Hand-over after the visit to an aluminium die caster.

They spray release agent by hand between shots and want a two-axis die sprayer on the fixed platen. It reaches out over the open die, lowers its nozzles between the halves, sprays, blows dry and withdraws. We expect to sell 60 a year. This is a mid-priced product: uptime counts for more than the last saving.

**Motion**
- 1200 mm horizontal and 1300 mm vertical stroke, up to 2 m/s, 30 kg payload.
- Either full stroke within 1.3 s, returning to within 1 mm.

**Room**
- Mounting pad on the platen: 600 x 360 mm, drilled to our pattern. Behind it the space is free.
- Pipework beside and ahead of the pad stands up to 60 mm high.
- The fixed parting face lies 200 to 350 mm ahead of the pad. The die opens at least 600 mm.
- Dies are craned in from above, so when parked nothing may reach more than 100 mm ahead of the pad.
- Parked size: at most 2.3 m long and 2.7 m high. Mass: at most 500 kg, craned on in one piece.

**Spraying**
- Dies are 500 mm wide. Each half needs 8 l/min of agent, and agent or water must be selectable for each half. Jets must be aimable.
- Supplies: agent, water and air at 5 bar, control air at 8 bar, all G1/2.
- If current or control air fails, no liquid may reach the die. If current fails, nothing may drop.

**Duty**
- Three shifts in hot, oily mist, with no daily greasing.
- The casting machine needs a signal that the sprayer is clear.
- Our separate control cabinet (400 V, 24 V) connects by plugs that can't be swapped.

We have the usual special-machine workshop: sawing, turning, milling, sheet metal and welding. Suppliers offer castings, forgings, extrusions, gears, mouldings, rubber parts, printing, heat treatment, coatings and standard drives.

---

**Parking a wide head beside a pedestal**

The 100 mm limit ahead of the pad decides the layout. A fixed gantry rail with a travelling carriage would leave more than a metre of rail over the die, in the crane's way. So the beam itself must withdraw, carrying its rails and rack, while the guide blocks and motor stay on the base.

My first idea is a beam lying on top of the pedestal. But spraying a 500 mm die needs a head wider than the pad, and that head would have to park in front of the pedestal. Two back-to-back nozzle bars measure 315 mm over the tips, so the head alone would break the limit. I hang the beam on the pedestal's side instead. The head then parks beside the pedestal, 18 mm clear of its side plate and at least 8 mm clear of the rib on it, and reaches only 48 mm ahead of the foot. Its lowest screw heads stand 82 mm above the platen, which clears the 60 mm pipework.

The lance may drop only after 700 mm of reach. The rear nozzle tips are then 432 mm ahead of the foot, so they clear the parting face by 82 mm. The remaining 500 mm of reach is for working between the halves.

For the vertical axis I consider a telescopic lance. It would save height but add a second rail, a second drive stage and moving fluid joints. A one-piece lance of 1800 mm brings the parked machine to 2.41 m, inside the 2.7 m allowed, so it stays in one piece.

**Carrying the overhang**

I estimate 82 kg for the lance with its head. I add the full 30 kg payload to be safe, giving 112 kg, and 106 kg for the beam with the vertical drive. At full reach the lance hangs 1.42 m ahead of the front guide blocks: 112 x 9.81 x 1.419 = 1.56 kNm. The beam, with its centre some 0.78 m ahead, adds about 0.8 kNm. Over the 301 mm between blocks that makes 7.9 kN, and with the weight about 10 kN on the front block if the lower rail takes it all. Starting the lance upward at 5 m/s² brings it to about 13 kN. Size 35 ball blocks are rated for several times that, but their life on three shifts has yet to be calculated. The lower rail is the master: it bears on the upper flank of its groove, and shoulders on the guide wall support its two blocks, so the blocks need not rely on screw friction. At the rear block the beam pulls up, away from that flank, and there only friction under the rail's M8 screws holds it, against 7.9 kN, or some 10.5 kN as the lance starts upward. Whether their preload is enough has to be worked out.

The beam is an aluminium profile, 120 x 180 mm, with side walls of 12 and 14 mm and 7 mm top and bottom. Its plain box has I = (120 x 180³ - 94 x 166³)/12 = 22.5 million mm⁴. The 112 kg bends it 1099 x 1419³/(3 x 70,000 x 22.5 million) = 0.66 mm. That sag is constant at a given place, so teaching the positions takes it out.

**Two metres a second, up and down**

A ball screw of 40 mm lead would have to turn at 3000 rpm. With a 27 mm core, one end fixed and the other supported 1.5 m away, it whirls at about 2250 rpm. A belt would do for the horizontal axis, but on the vertical one a broken belt drops the lance past its motor brake. Rack and pinion has neither fault, and the same motor and gearbox then serve both axes.

At 5 m/s², a 1300 mm stroke takes 1.3/2 + 2/5 = 1.05 s. Lifting needs 112 x (9.81 + 5) = 1.66 kN. A 16 Nm servo motor through 7:1 onto a module 3 pinion of 30 teeth gives 16 x 7 x 0.95/0.045 = 2.36 kN. At 3000 rpm it moves the lance at 2.02 m/s; 28 teeth would give only 1.89 m/s. The horizontal pinion has 32 teeth, for 2.15 m/s and 2.22 kN against 218 x 5 = 1.09 kN. Peak gearbox torque is 36 x 7 x 0.95 = 239 Nm, within its 300 Nm. Holding the lance takes 1099 x 0.045/7 = 7.1 Nm at the motor, and the spring-applied brake holds 23 Nm.

Each rack backs onto a milled ledge. Two spring pins near its middle take the thrust, so heat moves both ends alike. The pinions are case-hardened 16MnCr5, the racks induction-hardened C45.

Rubber buffers stand 5 mm beyond each stroke. At 0.8 m/s the horizontal axis brings 0.5 x 218 x 0.8² = 70 J, which the buffer takes in 28 mm. At 2 m/s it would be 436 J, which is too much. The drives brake on a ramp toward each end, and limit sensors trip 3 mm past it, but a drive that loses its ramp could break the stop and run the beam off its guides. Hydraulic shock absorbers must replace the buffers on both axes, sized for full speed plus the drive's push and the lance's weight; the strength of the stops and the room for a longer stroke have to be worked out.

**Two liquids, two die halves**

Five lines run through one energy chain to the top of the lance: agent, water, control air, and spray air for each bar. The chain follows both strokes. Each bar uses an estimated 165 Nm³/h of air, or 27.5 m³/h at line pressure. Through a 13 mm bore that is 58 m/s; one shared line would double it. Stainless pipes inside the lance keep the lines out of the spray.

Each bar has 12 stations at 52 mm, so its outer jets are 572 mm apart. The upper row sprays agent and the lower row water. Twelve 1.0 mm jets at 5 bar pass about 12 x 0.65 x 0.785 mm² x 31.6 m/s = 11.6 l/min before line losses. Ball nozzles under single-screw clamps can be aimed within 17 degrees.

Shutting off only at the top would let the pipes drain onto the die, so every nozzle has its own spring-closed valve. The spring presses with 38 N. Liquid on the 5 mm stem pushes back with 10 N, and I allow 14 N for ring drag. Control air lifts the piston fully from about 5.5 bar. Four rubber sleeves at the lance's foot also pinch the main lines shut when current fails. If control air fails the sleeves open: the liquids stay shut at the nozzles, but spray air alone would keep blowing. That does the die no harm, but it could injure the eyes of whoever comes to find the fault. So the spray air comes in through a spring-closed solenoid valve, and behind it a small manifold on the filter block parts it for the two bars. The valve's coil is fed through the pressure switch's contact, which opens as soon as the control air is too weak to hold the sleeves.

**Making sixty a year**

The pedestal is laser-cut S235 plate, welded. A casting would need a pattern for few pieces, and milling the whole weldment would need a large machine. Only the edges of two upright cheeks that face the beam are milled; the cheeks are welded on last, clamped to one jig plate. A 37 mm milled aluminium guide wall, dowelled to them, carries the seats of the horizontal guide blocks and gearbox.

Beam and lance each use about 100 m of extrusion a year, enough to pay for a die. Their rail and rack seats are milled afterwards. The supply strips are extruded too, since eleven channels 646 mm long would be slow to drill. Valve and manifold blocks are milled from 6061 and anodised, except that the lance's two valve plates and turning block, and the filter block's outlet plate, are still bare in the model and must be anodised too. Guard, drive hood and service housing are powder-coated sheet steel, with rounded inside bends and clinch nuts where the sheet is too thin to tap.

I buy the guides, motors, gearboxes, chains, valves, sensors and a grease pump. Its distributor has eight outlets, for six guide blocks and two pinions. The vertical motor's cables take a small chain under the guard and then the hollow beam. Its 100 mm radius is 7.7 times the 13 mm power cable.

Assembly starts with the pedestal, guide wall, beam and carriage. The lance is built on a bench: its pipes are set in the valve stack in full view, and the bundle slides in. Then follow head, housing, guards and hoses. For service, four screws free the head, two more release the distributor block above it, and the sleeves come out from below. Strainers lift out with their lids.

**What holds and what is still open**

- Strokes and speed: met by calculation. Vertical speed has only 1 % in hand.
- Payload: the drives can move it by calculation; the hold of the lower rail's screws and the life of the guide blocks are still to be worked out.
- Stroke time: met, 1.05 s and 1.0 s at 5 m/s².
- Return within 1 mm: to be tested. Tooth play is 0.2 mm, and gearbox play adds to it.
- Pad: met, the foot is 530 x 320 mm on six M20 bolts.
- Pipework, parting face and parked reach: met, with 82, 432 and 48 mm.
- Opening: met. At 700 mm of reach the front tips are 748 mm ahead of the foot, 52 mm short of the nearest moving half.
- Parked size: met, 2.04 m long and 2.41 m high.
- Mass: met by estimate, about 430 kg.
- Craning: three lifting points surround the estimated centre of mass; level hang to be tested.
- Die width, aiming and separate liquids: met. 8 l/min: to be tested.
- Supplies: met, one G1/2 inlet for each. With both bars blowing, 55 m³/h of air pass the 12 mm hexagon in their inlet's hose end at about 122 m/s; the pressure left is to be calculated and tested. If it is too low, the bars must blow in turn.
- Failure of current or control air: liquids and spray air shut and brakes on by design; both to be tested, and with them the pressure switch's setting.
- Run into a stop at full speed: missed, the buffers are good for about 0.8 m/s. The shock absorbers, their stops and the room for their stroke have to be worked out.
- Three shifts in mist: to be tested. The plate beside the vertical gearbox stands edge-on to the die, so it screens one side only; a second plate, facing the die, must be added.
- Greasing: automatic, from a 1-litre pump to all eight points; how long a filling lasts is still to be worked out.
- Clear signal: met, two home sensors in series.
- Plugs: met, three different sizes.
- Mid-range price: not costed; parts and work must be priced before release.

To the buyer: the model that follows still has the rubber buffers. I won't release the machine until the shock absorbers are in it.

design.py (build123d, millimetres) builds the pieces and their assembly, and ends with product, the parts list, where each made piece names the folder of its shop programs. Its other words: bodies: what moves as one, the first standing still; joins: how the copies of a body hold; joints: a tree, each at 0 in the pose drawn; after: joints that move first; stops: copies that meet at the end of a range; loops: pins that close a linkage; couples: gears, screws, belts and cables; springs: their two ends; cables: drawn only; order: each copy with the way it comes from, and how far; show: about six seconds of the product at work; stands: false if it is held, hung or bolted down; mounted: what a wall, door or bench holds; carries: the load of its use; yearly: how many are made in a year; spec: the ratings, loads, sizes and flows of such a product; drives: what moves each axis; tools: tool points with their payload. Part 1 of 5:

FILE: design.py
"""Two-axis die sprayer: a beam that slides 1200 mm out of its guard carries a lance that drops 1300 mm into the open die."""

import cmath
import math
from collections import defaultdict
from contextlib import contextmanager

from build123d import *


X, Y, Z = Vector(1, 0, 0), Vector(0, 1, 0), Vector(0, 0, 1)  # x to the rear, y to the pedestal, z up; x = y = 0 on the lance

# ---------------------------------------------------------------- stock and standard sizes
SKIN, SHEET, STOUT, FLAG_T = 1.52, 2.28, 3.04, 3.42
THIN_PLATE, PLATE, THICK_PLATE, HEAVY_PLATE = 4.76, 9.53, 12.7, 19.05
GASKET, GASKET_GAP = 1.0, 0.85  # flat rubber, free and squeezed
G18, G14, G38, G12 = 9.728, 13.157, 16.662, 20.955  # pipe threads G1/8, G1/4, G3/8, G1/2
PITCH = {3: 0.5, 4: 0.7, 5: 0.8, 6: 1, 7: 1, 8: 1.25, 10: 1.5, 12: 1.75, 16: 1.5, 30: 1.5, G18: 0.907, G14: 1.337, G38: 1.337, G12: 1.814}
CLEAR = {3: 3.4, 4: 4.5, 5: 5.5, 6: 6.6, 8: 9, 10: 11, 12: 13.5}
CAP_HEAD = {3: 5.5, 4: 7, 5: 8.5, 6: 10, 8: 13, 10: 16, 12: 18}
COUNTERBORE = {6: 11, 8: 14, 10: 18, 12: 20}
KEY = {3: 2.5, 4: 3, 5: 4, 6: 5, 8: 6, 10: 8, 12: 10}
DOWEL, DOWEL_LENGTH, TOOTHED_WASHER, WEDGE_WASHER, LUG_T = 8, 20, 0.6, 2.5, 1
DOWEL_PLAY, DOWEL_FLOAT = 0.04, 0.5  # a slot for the second dowel of a pair: its play across, and its room each way along the pair
CLINCH = {4: (5.4, 7.9), 5: (6.4, 8.7)}  # self-clinching nuts: hole and body
CLINCH_HIGH, GREASE_FITTING = 2, 14
EDGE_BREAK = 0.25  # on cut edges that a hand meets
REAM_STOCK, REAM_SHORT = 0.5, 0.6  # a reamer stops short of a flat floor
RING_DEPTH, THIN_RING_DEPTH, GREASE_SEAT, DROP_SEAT = 1.6, 1.2, 8, 11  # seats of 2 and 1.5 mm O-rings on a face

# ---------------------------------------------------------------- axes
REACH, PLUNGE, HOME = 1200, 1300, 5  # strokes; a buffer stands HOME beyond each end, and nothing else meets while it gives 70 % of its length
TRACKS, FLAG_LONG, CLEAR_WITHIN, TRIP = (7, 23), 50, 15, 3  # a switch unit has two sensors: the limit trips TRIP beyond either end, home is on within CLEAR_WITHIN of 0
SENSOR_RANGE, SENSOR_GAP = 3, 2  # on steel, and from a sensor's face to its lowest flag or cam

# ---------------------------------------------------------------- drives, the same unit on both axes
MODULE, REACH_TEETH, PLUNGE_TEETH, BACKLASH = 3, 32, 30, 0.1
TOOTH_PITCH = math.pi * MODULE
RATIO, MOTOR_NM, MOTOR_PEAK_NM, EFFICIENCY = 7, 16, 36, 0.95
GEARBOX_LENGTH, SPIGOT, SHAFT, COLLAR_END, SHAFT_END = 140, 110, 32, 18, 53
GEARBOX_SQUARE, ADAPTER_T, ADAPTER_SPIGOT = 115, 25, 70  # planetary gearbox, frame size 115
MOTOR_SQUARE, MOTOR_LENGTH, MOTOR_SPIGOT = 155, 270, 130
GEARBOX_BOLTS, ADAPTER_BOLTS, MOTOR_BOLTS = ([(circle / 2 * math.cos(a), circle / 2 * math.sin(a)) for a in map(math.radians, (45, 135, 225, 315))]
                                             for circle in (130, 95, 165))
MOTOR_PLUGS = (190, 240)  # power and feedback, behind the flange
HUB, TEETH_FROM, TEETH_TO, KEY_WIDTH, KEYWAY_TO = 56, 30, 62, 10, 19.3
WASHER_D, WASHER_T, WASHER_SEAT = 46, 7.94, SHAFT_END + 1  # the shaft ends short of the washer, which clamps the pinion on the collar; 50 Nm on its screw
RACK_SIDE, RACK_HOLE_DROP, RACK_HOLE_PITCH, RACK_SUNK, RACK_LEDGE = 28.575, 15, 125, 10.5, 4
RACK_PINS, RACK_PIN, RACK_PIN_LENGTH = (-40, 40), 8, 40  # from the rack's middle, so that heat moves both its ends alike
REACH_RACK_TEETH, PLUNGE_RACK_TEETH = 142, 190
RAIL_PITCH, RAIL_SUNK = 80, 12
GUIDE = {35: dict(w=34, h=29, height=55, wide=70, long=112, holes=50, thread=12, port=47, length=1680),  # ball guides, sizes 35 and 30
         30: dict(w=28, h=26, height=45, wide=60, long=98, holes=40, thread=10, port=-40, length=1800)}

# ---------------------------------------------------------------- beam
BEAM_X, BEAM_Z, BEAM_LENGTH, BEAM_W, BEAM_H = 125, 595, 1685, 120, 180
BEAM_NEAR, BEAM_FAR, BEAM_TOP = -BEAM_W / 2, BEAM_W / 2, BEAM_Z + BEAM_H / 2
NEAR_WALL, FAR_WALL, TOP_WALL = 12, 14, 7
BEAM_PORTS = [(y, BEAM_Z + z) for y in (-28, 28) for z in (-72, 72)]  # screw ports for the carriage
RAIL_X, RAIL_Z, RAIL_PLAY = BEAM_X + 5, (528, 653), 0.3  # the lower rail is the master: it bears on the upper flank of its groove, with the play below it
RACK_SEAT, REACH_PINION = 92, (335, 540)
REACH_PITCH_Z = REACH_PINION[1] + MODULE * REACH_TEETH / 2
REACH_RACK_END, REACH_RACK_BACK = REACH_PINION[0] + (REACH_RACK_TEETH - 7) * TOOTH_PITCH, REACH_PITCH_Z - MODULE + RACK_SIDE
BEAM_CABLE_HOLES, CABLE_HOLE = [(141, 0), (170, 0)], 25
INLET_X, INLET_LONG, INLET_WIDE = 1689, 74, 30  # slot in the beam's underside
NOSE_SCREWS, SHIELD_SCREWS = [(221, 520), (221, 630)], [(343, 520), (343, 630)]
POST_X, POST_Y = (380, 450), (-125, -75)
BUFFER_Y, BUFFER_Z, BUFFER_LONG, HOLDER_LONG, HOLDER_DEEP = -100, 575, 40, 50, 64
HOLDER_X = (POST_X[0] - HOME - BUFFER_LONG - HOLDER_LONG / 2, POST_X[1] + REACH + HOME + BUFFER_LONG + HOLDER_LONG / 2)
HOLDER_SCREWS, HOLDER_DOWELS, HOLDER_SUNK = [(14, -23), (14, 23)], [(-10, -15), (-10, 15)], 11  # the screws stand on the buffer's side
REACH_SWITCH_X, FLAG_SCREWS = 300, [(-15, 0), (15, 0)]
SWITCH_SCREWS, SWITCH_THICK, SWITCH_LONG = [(-14, 52), (14, 52)], 30, 78

# ---------------------------------------------------------------- base
FOOT_X, FOOT_Y = (-110, 420), (340, 660)
FOOT_BOLTS = [(-75, 385), (-75, 575), (375, 420), (375, 540), (20, 634), (250, 634)]  # M20 into the platen
SIDE_Y, PEDESTAL_FRONT, PEDESTAL_HEEL, TABLE_Z, SLANT = (355, 605), -35, 300, 410, 32.5
INSIDE_Y = (SIDE_Y[0] + PLATE, SIDE_Y[1] - PLATE)
TABLE_TOP = TABLE_Z + THICK_PLATE
WALL_Y, WALL_T, SHOULDER_H, RACK_WAY = BEAM_FAR + GUIDE[35]["height"], 37, 5, 8
WALL_FAR, WALL_X, WALL_FRONT, WALL_EAR = WALL_Y + WALL_T, (125, 575), 145, 660
WALL_MID = WALL_Y + WALL_T / 2
BLOCK_SPOTS = [(x, z) for z in RAIL_Z for x in (219, 520)]
BLOCK_PORTS = [(x + GUIDE[35]["port"], z) for x, z in BLOCK_SPOTS]
CHEEK_X, CHEEK_TOP, CHEEK_HOLE, CHEEK_HOLE_D = (163, 464), 680, (480, 615), 80  # both cheeks stand over the side plates, the rear one over the back plate too
CHEEK_MID = [x + HEAVY_PLATE / 2 for x in CHEEK_X]
CHEEK_SCREW_Z, CHEEK_DOWEL_Z, WALL_SUNK = (440, 510, 570, 640), 540, 11
WALL_DOWEL, WALL_DOWEL_LENGTH, WALL_DOWEL_PRESSED = 10, 35, 20  # one in each cheek; the wall slips onto them
CHEEK_TIES, LINE_HOLE, LINE_HOLE_D = [(260, 470), (260, 640), (500, 470)], (205, 615), 32
# The machine is craned by three legs round its centre of mass: a swivel eye M12 in the guide wall's top, and a shackle in each cheek with the hood off
HOIST_SEAT, SHACKLE_HOLE = (432, WALL_MID), (565, 640)
HOOD_TOP_Y, HOOD_BACK_Z = 220, 470
GUARD_X, GUARD_NEAR, GUARD_Z, GUARD_LIP = (450, 1850), -165, (495, 705), -85
GUARD_FAR, DECK_TOP = WALL_FAR + STOUT, GUARD_Z[1] - SKIN
DECK_Z = DECK_TOP - THICK_PLATE
STRAP_TOP = 502
DECK_SCREWS = [(x, WALL_MID) for x in (275, 370, 470, 565)]
POST_SCREWS = [(x, sum(POST_Y) / 2) for x in (397, 433)]
STRAP_SCREWS = [(x, STRAP_TOP - HEAVY_PLATE / 2) for x in (408, 437)]
CARRIER_X, CARRIER_LOW, CARRIER_SCREWS = (590, 1846), 505, [(x, z) for x in (612, 642) for z in (540, 660)]
GUIDE_SCREWS, CARRIER_TOP_SCREWS = [(620, 135), (790, 135)], [(x, 135) for x in (1130, 1470, 1800)]
GUARD_DECK_SCREWS = [(470, -105), (470, 105)]
GUARD_FOOT_LONG, GUARD_FOOT_SCREWS, LIP_SCREWS = 30, [(y, STRAP_TOP + 7) for y in (-114, -86)], [(x, -100) for x in (458, 472)]
CAP_TOP_SCREWS, CAP_SIDE_SCREWS = [(1830, -120), (1830, 60)], [(1830, 540), (1830, 660)]
GREASE_SCREWS, REACH_FEED, WALL_EARTH = [(410, 640), (445, 640)], (412, 101, 545), (445, 525)
TRAY_SCREWS = [(REACH_PINION[0] + x, REACH_PINION[1] - 70) for x in (-20, 20)]

# ---------------------------------------------------------------- service housing
HOUSING_END, HOUSING_TOP, HOUSING_LAP = 1350, 408, 38
PANEL_TOP, PANEL_SEAM_X, PANEL_SEAM_Z, SEAM = 385, 630, 200, 10
SEAL, SEAL_GAP = 3, CLINCH_HIGH  # foam, free and squeezed: the covers seat on their nuts
SOCKET_SPOTS = [(y, 250) for y in (420, 480, 540)]
SOCKETS = {"Power socket": 103, "Encoder socket": 70, "Control socket": 83}  # screw pitch of sizes 16B, 6B and 10B: no plug fits another's socket
ENTRY, ENTRY_SCREWS = (750, 420), [(-58, 0), (58, 0)]
ENTRY_WAYS = [(u, v) for v in (-10, 10) for u in (-36, -18, 0, 18, 36)]
PUMP, PUMP_SCREWS = (760, 100), [(-40, 0), (40, 0)]
TERMINALS, TERMINAL_SCREWS, TS35_T, EARTH_STUD = (1080, 290), [(-102, 0), (102, 0)], 1.5, (1270, 330)

# ---------------------------------------------------------------- filter block
FILTER_X, FILTER_Y, FILTER_H, OUTLET_T = (222, 395), (-45, 135), 86.5, 19
PASSAGES = [(245 + 33 * k, -22 + 30 * k) for k in range(5)]  # pilot air, agent, water, and air for each of the two bars
LOW_LEVEL, HIGH_LEVEL, POT_FLOOR, LID_THREAD, POT_THREAD = 29.5, 64.5, 42, 30, 14.5
FILTER_SCREWS = [(261.5, 50), (261.5, 100), (365, -7), (365, 23)]
OUTLET_SCREWS = [(y, LOW_LEVEL + z) for y in (-7, 83) for z in (-19, 19)]
GAUGE_X, FILTER_SUNK = 352, 27
MANIFOLD_T, AIR_VALVE_LONG, AIR_COIL = 28, 77, 24  # the air manifold, and from it to the valve's inlet and to its coil
AIR_FACE, AIR_SCREWS = FILTER_Y[1] + MANIFOLD_T, [(x, LOW_LEVEL + z) for x, _ in PASSAGES[3:] for z in (-20, 20)]

# ---------------------------------------------------------------- energy chains: a link stops when straight and at its swing; the end brackets pivot
LINK_BEND, MAIN_LINKS, SMALL_LINKS = 14.4, 44, 17
MAIN = dict(name="chain", pitch=62.5, high=60, half=68, wall=10, pin=16, bar=5, swing=30, start=Vector(600, 0, GUARD_Z[1] + 30.5), inward=Z)
# The beam's chain lies on its side under the guard; its radius of 100 is 7.7 diameters of the motor cable
SMALL = dict(name="small chain", pitch=56, high=34, half=18, wall=6, pin=14, bar=4, swing=32.5, start=Vector(1780, 0, 484.5), inward=Y)
CHAIN_START = (MAIN["start"].X, MAIN["start"].Z)
ANCHOR_SCREWS, SMALL_ANCHOR_SCREWS, SMALL_ANCHOR_LONG = [(-58, -50), (-58, 50)], [(-34, -27), (-34, 27)], 45
SHELF_X, SHELF_Y, SHELF_Z, SHELF_TOP = (640, 1880), (-24, 260), SMALL["start"].Z - SMALL["half"] - 0.3, 554
SHELF_HOLE, SHELF_HOLE_D, HANGER_X, HANGER_SCREW_Z = (732, 505), 40, (680, 1250, 1790), (522, 542)

# ---------------------------------------------------------------- carriage
CARRIAGE_T, CARRIAGE_Z, SHOULDER_Z, CARRIAGE_HALF = 25, (429, 825), (500, 690), 35
CARRIAGE_X = BEAM_X - CARRIAGE_T
CARRIAGE_MID = CARRIAGE_X + CARRIAGE_T / 2
PLUNGE_BLOCK_Z = (478, 757)
PLUNGE_PORT_Z = [z + GUIDE[30]["port"] for z in PLUNGE_BLOCK_Z]
PLUNGE_PINION, DRIVE_PLATE_Y, DRIVE_PLATE_Z = (48, 605), (89, 108), (500, 710)
DRIVE_PLATE_SCREWS, DRIVE_PLATE_DOWELS = [(CARRIAGE_MID, z) for z in (525, 595, 665)], [(CARRIAGE_MID, z) for z in (560, 630)]
CARRIAGE_DOWELS = [(-53.5, 560), (53, 570)]
PINION_COVER_SCREWS, PLUNGE_FEED = [(66, PLUNGE_PINION[1] + z) for z in (-40, 40)], (60, 62)
SPRAY_SHIELD_SCREWS, BUMPER, BUMPER_LONG = [(-30, 660), (-30, 690)], (27.5, sum(DRIVE_PLATE_Y) / 2), 30
BRACE_TOP_SCREWS, BRACE_FOOT_SCREWS = [(109, -12), (109, 12)], [(206, -12), (206, 12)]

# ---------------------------------------------------------------- lance, from the head upward
BAR_Z, BAR_H, CROSS_TOP, CROSS_H, CROSS_LONG, CROSS_WIDE = 152.5, 125, 215, 125, 194, 120
VALVE_Z, VALVE_H, SOCKET_H = 322, 55, 25
SOCKET_Z = VALVE_Z + VALVE_H
LANCE_Z, LANCE_LENGTH, LANCE = SOCKET_Z + SOCKET_H + THIN_PLATE, GUIDE[30]["length"], 90
HALF = LANCE / 2
TOP_PLATE_Z = LANCE_Z + LANCE_LENGTH
TURNING_Z, TURNING_H, TURNING_REAR, TOP_TUBE, TOP_TUBE_H, TOP_TUBE_WALL = TOP_PLATE_Z + PLATE, 85, 95, 88.9, 100, 3.175
RAIL_SEAT = CARRIAGE_X - GUIDE[30]["height"]
PIPES, PILOT = [(-8, -18), (24, -18), (8, 18), (-24, 18)], (-27, -5)  # agent, water, air for the rear bar and for the front bar; pilot air
PIPE_D, PILOT_D, PIPE_WALL, PIPE_HOLE, PILOT_HOLE, PIPE_SEAT, RING_SEAT, BORE = 17.462, 14.287, 1.5, 18, 15, 10, 2.7, 13  # 11/16 and 9/16 inch tube
PIPE_SOCKETS = [(PIPES, 17.6, 20.7), ([PILOT], 14.4, 17.5)]  # socket, and seat of its 2 mm O-ring
PLATE_DOWELS, SOCKET_DOWEL_DEEP, TURNING_DOWEL_DEEP, EYE_SPOT = [(36, 12), (-36, -21)], 16, 12, (15, 42)
PIPE_LENGTH, PIPE_CHAMFER = LANCE_LENGTH + THIN_PLATE + PLATE + 2 * PIPE_SEAT - 1, 0.8
TURNING_PORTS = [(-22, 64), (-22, 20), (22, 20), (22, 64), (-2, 42)]  # in the order of the pipes
CORNERS = [(x, y) for x in (-36, 36) for y in (-36, 36)]
TOP_LID_SCREWS, TIE_HOLE = [(0, -36), (0, 36)], (150, 85)
STACK_SUNK, FITTING_Z, SUPPLY_PORT = 10, 40, (-24, 8)
DISTRIBUTOR_SCREWS, DISTRIBUTOR_DOWELS, DISTRIBUTOR_SUNK = [(36, 12), (-36, -8)], [(20, 37), (-36, -21)], 11
DROP_Y, DROP_D, DROP_FITTING_Z = -38.5, 6.5, 24  # pilot air to the nozzles
DROPS = [(x, DROP_Y) for x in (-21, -7, 7, 21)]  # front bar: agent, water; rear bar: water, agent
SLEEVE_BORE, SLEEVE_WALL, CHAMBER, FLANGE_SEAT, FLANGE_T, FLANGE_GAP = 12, 2, 23, 27, 4, 3.2  # the sleeve, pinched flat, is as wide as its chamber
PLUNGE_PITCH_X = PLUNGE_PINION[0] - MODULE * PLUNGE_TEETH / 2
PLUNGE_RACK_END, PLUNGE_RACK_BACK = PLUNGE_PINION[1] + (PLUNGE_RACK_TEETH - 21) * TOOTH_PITCH, PLUNGE_PITCH_X + MODULE - RACK_SIDE
STOP_H, STOP_LONG, STOP_SCREWS, STOP_DOWEL = 50, 69, [(20, -13), (20, 13)], [(20, 0)]
STOP_Z = (DRIVE_PLATE_Z[0] - BUMPER_LONG - HOME - STOP_H / 2, DRIVE_PLATE_Z[1] + BUMPER_LONG + PLUNGE + HOME + STOP_H / 2)
RAIL_STOP_Z, RAIL_STOP_LONG, RAIL_STOP_SCREWS = (353, 402), 57, [(0, 365), (0, 390)]
PLUNGE_SWITCH = (HALF + THICK_PLATE + SENSOR_GAP, 612)  # its face is set from the upper cam, which stands lower than the flags
UPPER_CAM_Z, UPPER_CAM_SCREWS = PLUNGE_SWITCH[1] + PLUNGE + TRIP + FLAG_LONG / 2, [(-24, -14), (-24, 14)]
DUCT_Z, DUCT_X, DUCT_DEEP, DUCT_SCREWS = (790, 2285), (-22, 2), 18, [(20, 1010 + 355 * k) for k in range(4)]
CASE_Z, CASE_HALF, CASE_FRONT, CASE_BACK, LID_TOP = (323, 640), 55, -107, 6, 619
CASE_FLOOR, POCKET_Z = -HALF - CASE_BACK, (CASE_Z[0] + 12, LID_TOP - 8)
CASE_SCREWS = [(x, z) for x in (-15, 15) for z in (415, 604)]
LID_SCREWS, COWL_SCREWS = [(x, 350 + 60 * k) for x in (-50, 50) for k in range(5)], [(-42, 633), (42, 633)]
COWL_KNEE, COWL_TOP, CASE_MID = 740, 817, -78
COWL_TOP_SCREW = [(DUCT_SCREWS[0][0], COWL_TOP + 11)]
ISLAND_Z, ISLAND_SCREWS, VALVE_X = 470, [(-30, -40), (30, 40)], [10 * k - 35 for k in range(8)]
CHANNEL_X = [8 * k - 28 for k in range(len(VALVE_X))]  # on the valve board
BOARD_Z, BOARD_W, BOARD_H, BOARD_T, SPACER = 560, 80, 76, 1.6, 8
BOARD_HOLES = [(u, v) for u in (-35, 35) for v in (-33, 33)]
BOARD_FACE = CASE_FLOOR - SPACER - BOARD_T
GLAND = (sum(DUCT_X) / 2, BOARD_FACE - 7)
BOX_X, BOX_Y, BOX_Z = (190, 340), (-140, -100), (2162, 2218)
BOX_SCREWS = [(x, TOP_PLATE_Z + PLATE / 2) for x in (205, 305)]

# ---------------------------------------------------------------- head
STRIP_T, STRIP_LENGTH, POSITIONS, POSITION_PITCH = 22, 646, 12, 52
STRIP_X = CROSS_LONG / 2 + GASKET_GAP
SELECTOR_X = STRIP_X + STRIP_T + GASKET_GAP
BLOCK_X, BLOCK_T, BLOCK_HALF, BLOCK_H, COVER_H = SELECTOR_X + STOUT + GASKET_GAP, 19, 25, 116, 100
FACE_X = BLOCK_X + BLOCK_T + STOUT
STATIONS = [(k - (POSITIONS - 1) / 2) * POSITION_PITCH for k in range(POSITIONS)]
NOZZLE_Z, SCREW_Z, LIQUID_Z, AIR_Z, PILOT_Z, VALVE_Y, BLOCK_SCREW_Y = 24, 42, 29, 10, 52, -15, 14  # of the upper row; the lower row is turned by 180 degrees
BALL, BALL_SUNK, NECK, TIP = 14, 1.9, 6, 13
BALL_SEAT, BALL_SEAT_DEEP = 14.287, 7.4  # 9/16 inch
AIR_JET, LIQUID_JET, PILOT_PORT = 1.8, 1.0, 2.5  # at 5 bar on the inlets each bar passes some 165 Nm3/h of air and 10 l/min of agent
# The valve behind each nozzle: 38 N of spring shut its stem on the liquid's jet, against the liquid and the drag of both rings; pilot air opens it fully from 5.5 bar
STEM, PISTON, CYLINDER_FLOOR, SLOT_DEEP, LIFT, NOSE_SUNK = 5, 14, 7.5, 2, 1, 0.05
STEM_D, PISTON_D, PISTON_FROM, PISTON_TO, SPRING_POCKET = STEM - 0.05, PISTON - 0.08, CYLINDER_FLOOR + 1, BLOCK_T - LIFT, 8.4
NOZZLE_VALVES = ("agent valve", "water valve")
PISTON_GROOVES = [(3.5, 3.5, 1.5), (11.5, 11, 2)]  # root diameter, start and width
SPRING_D, SPRING_WIRE, SPRING_COILS, SPRING_FREE, SPRING_FITTED = 8, 1.2, 3, 11, 9
CROSS_BORES = [(18, 0, 22), (-10, LIQUID_Z, 10), (-22.5, -LIQUID_Z, 10)]  # y, z and size of air, agent and water
STRIP_SCREWS, KEY_WAY = [(y, z) for y in (-POSITION_PITCH, POSITION_PITCH) for z in (-SCREW_Z, SCREW_Z)], 12  # reached between the nozzle blocks
HEAD_SCREWS, HEAD_DOWELS = [(x, y) for x in (-48, 48) for y in (-51, 40)], [(-48, 10), (48, -20)]  # neither fits with the head turned round
END_T, END_SCREWS = 7.94, {size: [(STRIP_T / 2, -z), (STRIP_T / 2, z)] for size, z in ((5, SCREW_Z), (4, 19.25))}


# ================================================================ features
def on_x(x, points):
    return [Vector(x, y, z) for y, z in points]


def on_y(y, points):
    return [Vector(x, y, z) for x, z in points]


def on_z(z, points):
    return [Vector(x, y, z) for x, y in points]


def about(centres, pattern):
    """The pattern, repeated about each centre."""
    return [(a + u, b + v) for a, b in centres for u, v in pattern]


def square(side):
    return [(u * side / 2, v * side / 2) for u in (-1, 1) for v in (-1, 1)]


def both_rows(y, z):
    """A spot of the upper row of nozzles, and its mate in the lower row."""
    return [(y, z), (-y, -z)]


def corners(u0, u1, v0, v1):
    return [(u0, v0), (u1, v0), (u1, v1), (u0, v1)]


def row(length, pitch, margin):
    """Evenly spaced stations, centred on a length."""
    count = int((length - 2 * margin) // pitch)
    return [(length - count * pitch) / 2 + k * pitch for k in range(count + 1)]


def outline(plane, points, radius=0):
    """A polygon on a plane, with its corners rounded."""
    area = sum(a[0] * b[1] - a[1] * b[0] for a, b in zip(points, [*points[1:], points[0]]))
    with BuildSketch(plane) as sketch:
        Polygon(*(points if area > 0 else points[::-1]), align=None)
        if radius:
            fillet(vertices(), radius)
    return sketch.sketch


def folded(plane, path, t):
    """The section of a bent sheet. The metal lies left of the path; the inner radius is one thickness."""
    points = [Vector(p) for p in path]
    ways = [(b - a).normalized() for a, b in zip(points, points[1:])]
    lefts = [Vector(-w.Y, w.X) for w in ways]
    other = [p + (a + b) * (t / (1 + a.dot(b))) for p, a, b in zip(points, [lefts[0], *lefts], [*lefts, lefts[-1]])]
    with BuildSketch(plane) as sketch:
        Polygon(*[(p.X, p.Y) for p in points + other[::-1]], align=None)
        for k in range(1, len(points) - 1):
            to_left = ways[k - 1].cross(ways[k]).Z > 0
            fillet(vertices().sort_by_distance(points[k])[0], 2 * t if to_left else t)
            fillet(vertices().sort_by_distance(other[k])[0], t if to_left else 2 * t)
    return sketch.sketch


def block(x0, x1, y0, y1, z0, z1, mode=Mode.ADD):
    with Locations(((x0 + x1) / 2, (y0 + y1) / 2, (z0 + z1) / 2)):
        Box(abs(x1 - x0), abs(y1 - y0), abs(z1 - z0), mode=mode)


def rod(spots, way, d, length, mode=Mode.ADD):
    add([Solid.make_cylinder(d / 2, length, Plane(spot, z_dir=way)) for spot in spots], mode=mode)


def hexagon(z, across, height, mode=Mode.ADD):
    radius = across / math.sqrt(3)
    points = [(radius * math.cos(k * math.pi / 3), radius * math.sin(k * math.pi / 3)) for k in range(6)]
    extrude(outline(Plane.XY.offset(z), points), height, mode=mode)


def tap_drill(size):
    core = size - PITCH[size]
    return round(core, 1) if core < 13 else round(core * 2) / 2


def hole(kind, spots, way, d, depth=0):
    """Holes from each spot along way. Kinds: through, blind, flat, ream, flat ream, bore, sink, tap (blind) and tap through."""
    wall = [(d / 2, 0), (d / 2, depth), (0, depth + (0.3 * d if kind == "blind" else 0))]
    if kind == "sink":
        wall = [(d / 2, 0), (0, d / 2)]
    if kind == "flat ream":
        wall = [(d / 2, 0), (d / 2, depth - REAM_SHORT), ((d - REAM_STOCK) / 2, depth - REAM_SHORT), ((d - REAM_STOCK) / 2, depth), (0, depth)]
    if kind == "tap":
        core, floor = tap_drill(d), depth + 3 * PITCH[d]
        wall = [*wall[:2], (core / 2, depth), (core / 2, floor), (0, floor + 0.3 * core)]
    tool = Solid.revolve(Face(Wire.make_polygon([(r, 0, s) for r, s in [(0, 0), *wall]])), 360, Axis.Z)
    add([tool.moved(Plane(spot, z_dir=way).location) for spot in spots], mode=Mode.SUBTRACT)


def screw_holes(spots, way, size, depth, sunk=0, countersunk=False):
    """Clearance holes, plain, counterbored or countersunk."""
    if sunk:
        hole("flat", spots, way, COUNTERBORE[size], sunk)
    hole("through", [spot + way * sunk for spot in spots], way, CLEAR[size], depth - sunk)
    if countersunk:
        hole("sink", spots, way, 2.24 * size)


def dowel_holes(spots, way, depth, d=DOWEL):
    hole("ream", spots, way, d, depth)
    hole("blind", [spot + way * depth for spot in spots], way, d - 0.2, 2)


def slot(plane, a, b, wide):
    """A slot from centre to centre."""
    with BuildSketch(plane) as sketch:
        SlotCenterPoint((Vector(a) + Vector(b)) / 2, b, wide)
    return sketch.sketch


def dowel_slot(spots, way, depth, d=DOWEL):
    """Takes the second of two dowels. It points at the first, so it sets the angle and leaves their distance free."""
    first, second = spots
    plane = Plane(second, x_dir=first - second, z_dir=way)
    extrude(slot(plane, (-DOWEL_FLOAT, 0), (DOWEL_FLOAT, 0), d + DOWEL_PLAY), depth, mode=Mode.SUBTRACT)


def dowel_pair(spots, way, depth, d=DOWEL):
    """A reamed hole and a slot, in the piece that slips onto two dowels."""
    dowel_holes(spots[:1], way, depth, d)
    dowel_slot(spots, way, depth, d)


def break_edges(t):
    """Breaks the outline and the openings on both faces of a sheet or plate, t thick. Too large to tumble, the blank is deburred by hand."""
    cuts = faces().filter_by(lambda face: 2 * face.area < t * sum(edge.length for edge in face.edges()))
    sides = faces() - cuts
    chamfer(sides.edges() & cuts.edges(), EDGE_BREAK)


def clinch_holes(spots, way, size, t):
    hole("through", spots, way, CLINCH[size][0], t)


def heel(z):
    """The pedestal's slanted rear edge at a height."""
    return PEDESTAL_HEEL + (z - HEAVY_PLATE) * math.tan(math.radians(SLANT))


def main_headings(lying, slope):
    """So many links lie on the guard; then the chain bends up to its slope, and the last three links share the rest of the half turn with the bracket."""
    rest = max(0, 180 - slope) / 3.5
    return [min(max(LINK_BEND * (k + 1 - lying), 0), slope) + rest * max(0, k + 4 - MAIN_LINKS) for k in range(MAIN_LINKS)]


def small_headings(lying, bend):
    """So many links lie behind the beam's bracket; then the chain turns back, by bend a link."""
    return [min(max(bend * (k + 1 - lying), 0), 180) for k in range(SMALL_LINKS)]


def chain_links(chain, headings):
    """The plane of each link, with x along it and z into the bend, and the place of the last pin."""
    pin, planes = chain["start"], []
    for heading in map(math.radians, headings):
        along = X * math.cos(heading) + chain["inward"] * math.sin(heading)
        planes.append(Plane(pin, x_dir=along, z_dir=chain["inward"] * math.cos(heading) - X * math.sin(heading)))
        pin = pin + along * chain["pitch"]
    return planes, pin


MAIN.update(headings=main_headings, parked=(11, 9 * LINK_BEND), first="base", last="lance")
SMALL.update(headings=small_headings, parked=(0, 30), first="beam", last="base")
for chain in (MAIN, SMALL):
    chain["links"], chain["end"] = chain_links(chain, chain["headings"](*chain["parked"]))
LANCE_PIN = (MAIN["end"].X, MAIN["end"].Z)
BEAM_ANCHOR_SCREWS, SHELF_ANCHOR_SCREWS = (about([(pin.X, pin.Y)], SMALL_ANCHOR_SCREWS) for pin in (SMALL["start"], SMALL["end"]))
HANGER_SCREWS = [(x, z) for x in HANGER_X for z in HANGER_SCREW_Z]
CHEEK_SCREWS, CHEEK_DOWELS = [(x, z) for x in CHEEK_MID for z in CHEEK_SCREW_Z], [(x, CHEEK_DOWEL_Z) for x in CHEEK_MID]
BEAM_HOLDER_SCREWS, BEAM_HOLDER_DOWELS = ([(x + u * side, BUFFER_Z + v) for x, side in zip(HOLDER_X, (1, -1)) for u, v in pattern] for pattern in (HOLDER_SCREWS, HOLDER_DOWELS))
SOCKET_PATTERNS = [[(u, v) for u in (-16, 16) for v in (-pitch / 2, pitch / 2)] for pitch in SOCKETS.values()]
SOCKET_SCREWS = [screw for spot, pattern in zip(SOCKET_SPOTS, SOCKET_PATTERNS) for screw in about([spot], pattern)]
FIXED_ANCHOR_SCREWS = about([(CHAIN_START[0], 0)], ANCHOR_SCREWS)
MOVING_ANCHOR_SCREWS = about([(LANCE_PIN[0], 0)], ANCHOR_SCREWS)
LAP_SCREWS = [(heel(z) - HOUSING_LAP / 2, z) for z in (70, 215, 360)]
REACH_RAIL_SCREWS = [(RAIL_X + s, z) for z in RAIL_Z for s in row(GUIDE[35]["length"], RAIL_PITCH, 15)]
PLUNGE_RAIL_SCREWS = [(0, LANCE_Z + s) for s in row(LANCE_LENGTH, RAIL_PITCH, 15)]
REACH_RACK_SCREWS = [(REACH_RACK_END - s, REACH_PITCH_Z + RACK_HOLE_DROP) for s in row(REACH_RACK_TEETH * TOOTH_PITCH, RACK_HOLE_PITCH, 20)]
PLUNGE_RACK_SCREWS = [(PLUNGE_PITCH_X - RACK_HOLE_DROP, PLUNGE_RACK_END - s) for s in row(PLUNGE_RACK_TEETH * TOOTH_PITCH, RACK_HOLE_PITCH, 20)]
REACH_RACK_PINS = [(REACH_RACK_END - REACH_RACK_TEETH * TOOTH_PITCH / 2 + s, REACH_PITCH_Z + RACK_HOLE_DROP) for s in RACK_PINS]
PLUNGE_RACK_PINS = [(PLUNGE_PITCH_X - RACK_HOLE_DROP, PLUNGE_RACK_END - PLUNGE_RACK_TEETH * TOOTH_PITCH / 2 + s) for s in RACK_PINS]
REACH_BLOCK_SCREWS = about(BLOCK_SPOTS, square(GUIDE[35]["holes"]))
PLUNGE_BLOCK_SCREWS = about([(0, z) for z in PLUNGE_BLOCK_Z], square(GUIDE[30]["holes"]))
PLUNGE_SWITCH_SCREWS = [(PLUNGE_SWITCH[0] + v, PLUNGE_SWITCH[1] + u) for u, v in SWITCH_SCREWS]
REACH_SWITCH_Z = BEAM_TOP + FLAG_T + SENSOR_GAP
REACH_LIMIT_FLAGS = [(REACH_SWITCH_X + s, FILTER_Y[0] - TRACKS[0]) for s in (-TRIP - FLAG_LONG / 2, REACH + TRIP + FLAG_LONG / 2)]
REACH_HOME_FLAG = (REACH_SWITCH_X + CLEAR_WITHIN - FLAG_LONG / 2, BEAM_NEAR - THICK_PLATE / 2)  # on the buffer shield, under the second track
PLUNGE_FLAGS = [(BEAM_NEAR - track, PLUNGE_SWITCH[1] + s - FLAG_LONG / 2) for track, s in zip(TRACKS, (-TRIP, CLEAR_WITHIN))]  # limit and home
PLUNGE_FLAG_SCREWS = about(PLUNGE_FLAGS, [(v, u) for u, v in FLAG_SCREWS])
AIR_PORTS, LIQUID_PORTS, PILOT_PORTS, BLOCK_SCREWS, CLAMP_SCREWS = (about([(y, 0) for y in STATIONS], both_rows(*spot)) for spot in
                                                                    ((0, AIR_Z), (VALVE_Y, LIQUID_Z), (VALVE_Y, PILOT_Z), (BLOCK_SCREW_Y, SCREW_Z), (0, SCREW_Z)))
DOOR_X, DOOR_H = (PANEL_SEAM_X + SEAM / 2, HOUSING_END - 5), PANEL_TOP - PANEL_SEAM_Z - SEAM / 2
DOOR_Z = (PANEL_SEAM_Z - SEAM / 2 - DOOR_H, PANEL_SEAM_Z + SEAM / 2)
DOOR_SCREWS = [(DOOR_X[0] + s, z) for s in row(DOOR_X[1] - DOOR_X[0], 171, 12) for z in (12, DOOR_H - 12)]
PANEL = [(heel(35) + 4, 35), (PANEL_SEAM_X - SEAM / 2, 35), (PANEL_SEAM_X - SEAM / 2, PANEL_TOP), (heel(PANEL_TOP) + 4, PANEL_TOP)]
PANEL_SCREWS = [(470, 48), *[(x, z) for z in (48, 210, PANEL_TOP - 14) for x in (heel(z) + 22, PANEL_SEAM_X - 17)]]
COVER_SCREWS = PANEL_SCREWS + about([(0, z) for z in DOOR_Z], DOOR_SCREWS)
STUDS = [*about([TERMINALS], TERMINAL_SCREWS), EARTH_STUD]
WINDOWS = [[(heel(62) + 40, 62), (PANEL_SEAM_X - 30, 62), (PANEL_SEAM_X - 30, 355), (heel(355) + 40, 355)],
           *[corners(DOOR_X[0] + 26, DOOR_X[1] - 26, z + 24, z + DOOR_H - 24) for z in DOOR_Z]]
HOUSING_SIDE = [(FOOT_X[1] + 6, 0), (HOUSING_END, 0), (HOUSING_END, HOUSING_TOP), (heel(HOUSING_TOP) - HOUSING_LAP, HOUSING_TOP),
                (heel(28) - HOUSING_LAP, 28), (FOOT_X[1] + 6, 28)]


# ================================================================ base: a weldment of plate, and a milled wall bolted to it
def make_foot():
    with BuildPart() as foot:
        extrude(outline(Plane.XY, corners(*FOOT_X, *FOOT_Y), 10), HEAVY_PLATE)
        hole("through", on_z(HEAVY_PLATE, FOOT_BOLTS), -Z, 22, HEAVY_PLATE)
        break_edges(HEAVY_PLATE)
    return foot.part


def make_side(outside):
    """A pedestal side; outside is the way its outer face looks."""
    with BuildPart() as side:
        shape = [(PEDESTAL_FRONT, HEAVY_PLATE), (PEDESTAL_HEEL, HEAVY_PLATE), (heel(TABLE_Z), TABLE_Z), (PEDESTAL_FRONT, TABLE_Z)]
        extrude(outline(Plane.XZ, shape), PLATE, dir=-outside)
        break_edges(PLATE)
        screw_holes(on_y(0, LAP_SCREWS), -outside, 5, PLATE, countersunk=True)
    return side.part


def make_near_side():
    return make_side(-Y)


def make_far_side():
    return make_side(Y)


def make_front_plate():
    with BuildPart() as front:
        block(0, PLATE, *INSIDE_Y, 0, TABLE_Z - HEAVY_PLATE)
        hole("through", on_x(0, [(sum(INSIDE_Y) / 2, 200)]), X, 110, PLATE)  # hand hole
        break_edges(PLATE)
    return front.part


def make_back_plate():
    """Stands between the sides, parallel to their slanted edges"""
    slant = math.radians(SLANT)
    with BuildPart() as back:
        block(-PLATE, 0, *INSIDE_Y, 0, round((TABLE_Z - HEAVY_PLATE - PLATE * math.sin(slant)) / math.cos(slant) - 2))
    return back.part


def make_rib():
    high = TABLE_Z - HEAVY_PLATE
    lean = heel(TABLE_Z) - PEDESTAL_HEEL
    with BuildPart() as rib:
        extrude(outline(Plane.XZ, [(0, 0), (32, 0), (32 + lean, high), (lean, high)]), PLATE, dir=-Y)
        break_edges(PLATE)
    return rib.part


def make_table():
    front, near, far = PEDESTAL_FRONT - 10, SIDE_Y[0] - 10, SIDE_Y[1] + 10
    with BuildPart() as table:
        extrude(outline(Plane.XY, [(WALL_X[0], WALL_FAR + 1), (WALL_X[1], WALL_FAR + 1), (WALL_X[1], far), (front, far), (front, near), (WALL_X[0], near)]), THICK_PLATE)
        extrude(outline(Plane.XY, corners(205, 440, 400, 560), 30), THICK_PLATE, mode=Mode.SUBTRACT)  # air for the motor
        break_edges(THICK_PLATE)
    return table.part


def make_guide_wall():
    """Carries the beam's four guide blocks and the horizontal gearbox. The overhang bears on a shoulder under the front master block and one over the rear"""
    t, half, ear = WALL_T, GUIDE[35]["wide"] / 2, CARRIER_LOW + 7
    with BuildPart() as wall:
        shape = [(WALL_X[0], TABLE_Z), (WALL_X[1], TABLE_Z), (WALL_X[1], ear), (WALL_EAR, ear), (WALL_EAR, DECK_Z), (WALL_FRONT, DECK_Z), (WALL_FRONT, 530), (WALL_X[0], 500)]
        extrude(outline(Plane.XZ, shape, 10), t, dir=Y)
        for (x, z), side in zip(BLOCK_SPOTS, (-1, 1)):
            block(x - 34, x + 34, -SHOULDER_H, 0, z + side * half, z + side * (half + 12))
        block(WALL_X[0], WALL_EAR, 0, RACK_WAY, REACH_PITCH_Z - 2 * MODULE, REACH_RACK_BACK + 3, Mode.SUBTRACT)
        hole("bore", on_y(t, [REACH_PINION]), -Y, SPIGOT, t)
        hole("sink", on_y(t, [REACH_PINION]), -Y, SPIGOT + 2)
        hole("tap", on_y(t, about([REACH_PINION], GEARBOX_BOLTS)), -Y, 8, 20)
        screw_holes(on_y(t, REACH_BLOCK_SCREWS + STRAP_SCREWS), -Y, 8, t)
        screw_holes(on_y(t, CHEEK_SCREWS), -Y, 10, t - WALL_SUNK)
        hole("flat", on_y(0, CHEEK_SCREWS), Y, COUNTERBORE[10], WALL_SUNK)
        hole("sink", on_y(0, CHEEK_SCREWS), Y, COUNTERBORE[10] + 2 * EDGE_BREAK)
        dowel_pair(on_y(t, CHEEK_DOWELS), -Y, WALL_DOWEL_LENGTH - WALL_DOWEL_PRESSED + 1, WALL_DOWEL)
        hole("flat", on_y(0, BLOCK_PORTS), Y, GREASE_SEAT, THIN_RING_DEPTH)  # grease, to the port in each block's end cap
        hole("tap", on_y(t, BLOCK_PORTS), -Y, 6, 8)
        hole("through", on_y(t - 8, BLOCK_PORTS), -Y, 4.5, t - 8 - THIN_RING_DEPTH)
        hole("through", on_y(t, [REACH_FEED[::2]]), -Y, 5, t)
        hole("tap", on_y(t, CARRIER_SCREWS), -Y, 8, 19)
        hole("tap", on_y(t, [*GREASE_SCREWS, WALL_EARTH]), -Y, 5, 12)
        hole("tap", on_y(0, TRAY_SCREWS), Y, 5, 9)
        hole("tap", on_z(DECK_Z, [(x, t / 2) for x, _ in DECK_SCREWS]), -Z, 8, 20)
        hole("tap", [(HOIST_SEAT[0], t / 2, DECK_Z)], -Z, 12, 26)
    return wall.part


def make_cheek(stock=0):
    """The guide wall is screwed and dowelled to its milled near edge; it shields the horizontal motor"""
    t = HEAVY_PLATE
    with BuildPart() as cheek:
        extrude(outline(Plane.YZ, corners(WALL_FAR - stock, SIDE_Y[1], TABLE_TOP, CHEEK_TOP)), t)
        fillet(edges().group_by(Axis.Z)[-1].sort_by(Axis.Y)[-1], 5)  # clears the hood's bend
        for spot, d in ((CHEEK_HOLE, CHEEK_HOLE_D), (LINE_HOLE, LINE_HOLE_D), (SHACKLE_HOLE, 26)):
            hole("through", on_x(0, [spot]), X, d, t)
        screw_holes(on_x(0, CHEEK_TIES), X, 6, t)  # for the milling fixture, and for cable ties
        hole("tap", on_y(WALL_FAR, [(t / 2, z) for z in CHEEK_SCREW_Z]), Y, 10, 26)
        dowel_holes(on_y(WALL_FAR, [(t / 2, CHEEK_DOWEL_Z)]), Y, WALL_DOWEL_PRESSED + 1, WALL_DOWEL)
        hole("tap", on_z(CHEEK_TOP, [(t / 2, HOOD_TOP_Y)]), -Z, 5, 11)
        hole("tap", on_y(SIDE_Y[1], [(t / 2, HOOD_BACK_Z)]), -Y, 5, 11)
    return cheek.part


def make_drive_hood():
    """Cover over the horizontal motor"""
    x0, x1, far = CHEEK_X[0] - 2, CHEEK_X[1] + HEAVY_PLATE + 2, SIDE_Y[1]
    with BuildPart() as hood:
        extrude(folded(Plane.YZ.offset(x0), [(WALL_FAR + 14, CHEEK_TOP), (far, CHEEK_TOP), (far, TABLE_TOP + 12)], SKIN), x1 - x0, dir=X)
        for z in range(520, 630, 20):
            extrude(outline(Plane.XZ.offset(-far), corners(205, 440, z, z + 6), 2), SKIN, dir=Y, mode=Mode.SUBTRACT)
        break_edges(SKIN)
        screw_holes(on_z(CHEEK_TOP + SKIN, [(x, HOOD_TOP_Y) for x in CHEEK_MID]), -Z, 5, SKIN)
        screw_holes(on_y(far + SKIN, [(x, HOOD_BACK_Z) for x in CHEEK_MID]), -Y, 5, SKIN)
    return hood.part


def make_deck():
    """Reaches over the beam: carries the filter block, the chain's fixed end and the top of the stop post."""
    t = THICK_PLATE
    with BuildPart() as deck:
        shape = [(FILTER_X[0], FILTER_Y[0] + 1), (POST_X[0], FILTER_Y[0] + 1), (POST_X[0], POST_Y[0]), (CARRIER_X[0] - 5, POST_Y[0]),
                 (CARRIER_X[0] - 5, WALL_FAR + 3), (FILTER_X[0], WALL_FAR + 3)]
        extrude(outline(Plane.XY, shape, 3), t)
        break_edges(t)
        screw_holes(on_z(t, DECK_SCREWS + POST_SCREWS), -Z, 8, t, countersunk=True)
        screw_holes(on_z(t, [HOIST_SEAT]), -Z, 12, t)
        hole("tap through", on_z(t, FILTER_SCREWS), -Z, 6, t)
        hole("tap through", on_z(t, GUARD_DECK_SCREWS + FIXED_ANCHOR_SCREWS), -Z, 5, t)
    return deck.part


def make_strap():
    """Ties the foot of the stop post to the guide wall, under the beam"""
    t = HEAVY_PLATE
    with BuildPart() as strap:
        extrude(outline(Plane.XY, [(POST_X[0], POST_Y[0]), (POST_X[1], POST_Y[0]), (POST_X[1], WALL_Y), (395, WALL_Y), (395, 75), (POST_X[0], 45)]), t)
        screw_holes(on_z(0, POST_SCREWS), Z, 8, t, countersunk=True)
        hole("tap", on_y(WALL_Y, [(x, t / 2) for x, _ in STRAP_SCREWS]), -Y, 8, 20)
    return strap.part


def make_stop_post():
    """Both buffers of the beam end their travel on this post."""
    high = DECK_Z - STRAP_TOP
    with BuildPart() as post:
        block(*POST_X, *POST_Y, 0, high)
        extrude(outline(Plane.XZ.offset(-POST_Y[0]), corners(420, 436, 48, 96), 5), 12, dir=Y, mode=Mode.SUBTRACT)
        hole("tap", on_z(high, POST_SCREWS), -Z, 8, 20)
        hole("tap", on_z(0, POST_SCREWS), Z, 8, 20)
        hole("tap", on_x(POST_X[1], about([(0, -STRAP_TOP)], GUARD_FOOT_SCREWS)), -X, 6, 12)
    return post.part


# ================================================================ guard
def make_guard_carrier():
    """Channel that closes the far side of the guard and carries it"""
    low, edge = CARRIER_LOW, 122.5
    with BuildPart() as carrier:
        path = [(edge, low), (GUARD_FAR, low), (GUARD_FAR, DECK_TOP), (edge, DECK_TOP)]
        extrude(folded(Plane.YZ.offset(CARRIER_X[0]), path, STOUT), CARRIER_X[1] - CARRIER_X[0], dir=X)
        break_edges(STOUT)
        screw_holes(on_y(GUARD_FAR, CARRIER_SCREWS), -Y, 8, STOUT)
        screw_holes(on_y(GUARD_FAR, CAP_SIDE_SCREWS + HANGER_SCREWS), -Y, 5, STOUT)
        clinch_holes(on_z(DECK_TOP, GUIDE_SCREWS + CARRIER_TOP_SCREWS), -Z, 5, STOUT)
    return carrier.part


def make_guard():
    low, high = GUARD_Z
    with BuildPart() as guard:
        path = [(GUARD_FAR, high), (GUARD_NEAR, high), (GUARD_NEAR, low), (GUARD_LIP, low)]
        extrude(folded(Plane.YZ.offset(GUARD_X[0]), path, SKIN), GUARD_X[1] - GUARD_X[0], dir=X)
        break_edges(SKIN)
        screw_holes(on_z(high, GUIDE_SCREWS + CARRIER_TOP_SCREWS + GUARD_DECK_SCREWS + FIXED_ANCHOR_SCREWS + CAP_TOP_SCREWS), -Z, 5, SKIN)
        screw_holes(on_z(low, LIP_SCREWS), Z, 5, SKIN)
    return guard.part


def make_guard_foot():
    """Holds the guard's lower lip to the stop post"""
    rear = POST_X[1] + GUARD_FOOT_LONG
    with BuildPart() as foot:
        block(POST_X[1], rear, POST_Y[0] + 1, POST_Y[1] - 1, 0, HEAVY_PLATE)
        screw_holes(on_x(rear, about([(0, -GUARD_Z[0] - SKIN)], GUARD_FOOT_SCREWS)), -X, 6, GUARD_FOOT_LONG)
        hole("tap", on_z(0, LIP_SCREWS), Z, 5, 10)
    return foot.part


def make_guard_cap():
    """Closes the guard's rear end"""
    end, low, near = GUARD_X[1], CARRIER_LOW + 3, GUARD_NEAR + 4
    with BuildPart() as cap:
        extrude(folded(Plane.XZ.offset(-near), [(end, low), (end, DECK_TOP), (end - 32, DECK_TOP)], SHEET), 118 - near, dir=Y)
        extrude(folded(Plane.XY.offset(low + 4), [(end, 100), (end, WALL_FAR), (end - 32, WALL_FAR)], SHEET), DECK_TOP - low - 14, dir=Z)
        break_edges(SHEET)
        clinch_holes(on_z(DECK_TOP, CAP_TOP_SCREWS), -Z, 5, SHEET)
        clinch_holes(on_y(WALL_FAR, CAP_SIDE_SCREWS), -Y, 5, SHEET)
    return cap.part


def make_chain_shelf():
    """The small chain slides on it, between its lip and its back"""
    near, far = SHELF_Y
    with BuildPart() as shelf:
        path = [(far, SHELF_TOP), (far, SHELF_Z), (near, SHELF_Z), (near, SHELF_Z + 18)]
        extrude(folded(Plane.YZ.offset(SHELF_X[0]), path, SHEET), SHELF_X[1] - SHELF_X[0], dir=X)
        break_edges(SHEET)
        hole("through", on_y(far, [SHELF_HOLE]), Y, SHELF_HOLE_D, SHEET)
        screw_holes(on_y(far, HANGER_SCREWS), Y, 5, SHEET)
        clinch_holes(on_z(SHELF_Z, SHELF_ANCHOR_SCREWS), -Z, 5, SHEET)
    return shelf.part

def make_shelf_hanger():
    """Reaches from the guard carrier over the small chain to the shelf's back"""
    screws = [(0, z) for z in HANGER_SCREW_Z]
    with BuildPart() as hanger:
        block(-THICK_PLATE / 2, THICK_PLATE / 2, GUARD_FAR, SHELF_Y[1], HANGER_SCREW_Z[0] - 10, HANGER_SCREW_Z[1] + 10)
        hole("tap", on_y(GUARD_FAR, screws), Y, 5, 12)
        hole("tap", on_y(SHELF_Y[1], screws), -Y, 5, 12)
    return hanger.part


def make_chain_guide():
    """Keeps the main chain in line where it lifts off the guard."""
    near, high, x0, x1 = 100, 91, 582, 822
    with BuildPart() as guide:
        extrude(folded(Plane.YZ.offset(x0), [(near, high), (near, 0), (GUARD_FAR, 0)], SHEET), x1 - x0, dir=X)
        hole("through", on_y(near, [(x0 + 10, high - 10), (x1 - 10, high - 10)]), Y, 7, SHEET)  # for cable ties
        screw_holes(on_z(SHEET, GUIDE_SCREWS), -Z, 5, SHEET)
    return guide.part


# ================================================================ service housing: grease pump, terminals and the plugs to the cabinet
def make_housing_front():
    with BuildPart() as front:
        extrude(outline(Plane.XZ, HOUSING_SIDE), SHEET, dir=Y)
        for window in WINDOWS:
            extrude(outline(Plane.XZ, window, 8), SHEET, dir=Y, mode=Mode.SUBTRACT)
        break_edges(SHEET)
        clinch_holes(on_y(0, LAP_SCREWS + COVER_SCREWS), Y, 5, SHEET)
    return front.part


def make_housing_back():
    """The pump and the terminals hang on it"""
    with BuildPart() as back:
        extrude(outline(Plane.XZ, HOUSING_SIDE), SHEET, dir=-Y)
        break_edges(SHEET)
        clinch_holes(on_y(0, LAP_SCREWS), -Y, 5, SHEET)
        hole("through", on_y(0, STUDS), -Y, 5, SHEET)
        screw_holes(on_y(0, about([PUMP], PUMP_SCREWS)), -Y, 5, SHEET)
    return back.part


def make_housing_floor():
    """Has a drain at the pump"""
    with BuildPart() as floor:
        block(FOOT_X[1] + 6, HOUSING_END - SHEET, INSIDE_Y[0] + SHEET, INSIDE_Y[1] - SHEET, 0, SHEET)
        hole("through", [(PUMP[0], sum(INSIDE_Y) / 2, SHEET)], -Z, 10, SHEET)
    return floor.part


def make_housing_wrap():
    """End wall and roof in one strip"""
    near, far = INSIDE_Y[0] + SHEET, INSIDE_Y[1] - SHEET
    with BuildPart() as wrap:
        path = [(HOUSING_END, 0), (HOUSING_END, HOUSING_TOP), (WALL_X[1] + 5, HOUSING_TOP)]
        extrude(folded(Plane.XZ.offset(-near), path, SHEET), far - near, dir=Y)
        for (y, z), pitch in zip(SOCKET_SPOTS, SOCKETS.values()):
            extrude(outline(Plane.YZ.offset(HOUSING_END), corners(y - 17.5, y + 17.5, z - pitch / 2 + 10.5, z + pitch / 2 - 10.5), 2), SHEET, dir=-X, mode=Mode.SUBTRACT)
        opening = corners(ENTRY[0] - 47, ENTRY[0] + 47, ENTRY[1] - 21, ENTRY[1] + 21)
        extrude(outline(Plane.XY.offset(HOUSING_TOP), opening, 3), SHEET, dir=-Z, mode=Mode.SUBTRACT)
        clinch_holes(on_x(HOUSING_END, SOCKET_SCREWS), -X, 4, SHEET)
        clinch_holes(on_z(HOUSING_TOP, about([ENTRY], ENTRY_SCREWS)), -Z, 5, SHEET)
    return wrap.part


def make_door_seal():
    with BuildPart() as seal:
        shape = [(DOOR_X[0] - SEAM, DOOR_Z[0]), (DOOR_X[1], DOOR_Z[0]), (DOOR_X[1], PANEL_TOP + 6), (heel(PANEL_TOP + 6) + 4, PANEL_TOP + 6), PANEL[0], PANEL[1]]
        extrude(outline(Plane.XZ, shape), SEAL, dir=-Y)
        for window in WINDOWS:
            extrude(outline(Plane.XZ, window, 8), SEAL, dir=-Y, mode=Mode.SUBTRACT)
        hole("through", on_y(0, COVER_SCREWS), -Y, 9, SEAL)
    return seal.part


def make_slant_panel():
    with BuildPart() as panel:
        extrude(outline(Plane.XZ, PANEL, 3), SHEET, dir=-Y)
        break_edges(SHEET)
        screw_holes(on_y(0, PANEL_SCREWS), -Y, 5, SHEET)
    return panel.part


def make_door():
    with BuildPart() as door:
        extrude(outline(Plane.XZ, corners(*DOOR_X, 0, DOOR_H), 3), SHEET, dir=-Y)
        break_edges(SHEET)
        screw_holes(on_y(0, DOOR_SCREWS), -Y, 5, SHEET)
    return door.part


# ================================================================ filter block: where the plant's hoses arrive and the chain's hoses start
def make_filter_block():
    top, rear, far = FILTER_H, FILTER_X[1], FILTER_Y[1]
    with BuildPart() as filters:
        block(*FILTER_X, *FILTER_Y, 0, top)
        for k, (x, y) in enumerate(PASSAGES):
            level = HIGH_LEVEL if k < 3 else LOW_LEVEL
            start = far - 19 if k < 3 else far  # the air manifold covers the last two
            if k < 3:
                hole("tap through", [(x, far, level)], -Y, G12, 14)
                hole("flat", [(x, far - 14, level)], -Y, tap_drill(G12), 5)
            hole("blind", [(x, start, level)], -Y, 15, start - y)
            hole("flat", [(rear, y, LOW_LEVEL)], -X, 26, RING_DEPTH)
            hole("blind", [(rear, y, LOW_LEVEL)], -X, 15, rear - x - (5 if k < 3 else -2))
        pots = PASSAGES[:3]
        hole("flat", on_z(top, pots), -Z, 35, RING_DEPTH)
        hole("tap through", on_z(top - RING_DEPTH, pots), -Z, LID_THREAD, POT_THREAD - RING_DEPTH)
        hole("flat", on_z(top - POT_THREAD, pots), -Z, tap_drill(LID_THREAD), 3)
        hole("flat", on_z(top - POT_THREAD - 3, pots), -Z, 25, top - POT_THREAD - 3 - POT_FLOOR)
        hole("blind", on_z(POT_FLOOR, pots), -Z, 16, POT_FLOOR - LOW_LEVEL + 4)
        screw_holes(on_z(top, FILTER_SCREWS), -Z, 6, top, sunk=FILTER_SUNK)
        hole("sink", on_z(top, FILTER_SCREWS), -Z, COUNTERBORE[6] + 2 * EDGE_BREAK)
        hole("tap", on_x(rear, OUTLET_SCREWS), -X, 6, 13)
        hole("tap", on_y(far, AIR_SCREWS), -Y, 6, 14)
        hole("tap", on_y(FILTER_Y[0], about([(REACH_SWITCH_X, REACH_SWITCH_Z - DECK_TOP)], SWITCH_SCREWS)), Y, 5, 12)
        hole("tap", [(GAUGE_X, FILTER_Y[0], LOW_LEVEL)], Y, G14, 12)
    return filters.part


def make_outlet_plate():
    with BuildPart() as plate:
        block(0, OUTLET_T, *FILTER_Y, 0, FILTER_H)
        hole("tap through", on_x(OUTLET_T, [(y, LOW_LEVEL) for _, y in PASSAGES]), -X, G12, OUTLET_T)
        screw_holes(on_x(OUTLET_T, OUTLET_SCREWS), -X, 6, OUTLET_T)
    return plate.part


LID_D, LID_T, LID_NECK, LID_RELIEF, LID_STEM = 40, 8, 27.6, 3, 12
GRIP_D, GRIP_LONG, GRIP_ROOT, GRIP_GROOVE = 15.8, 6, 13.5, 2
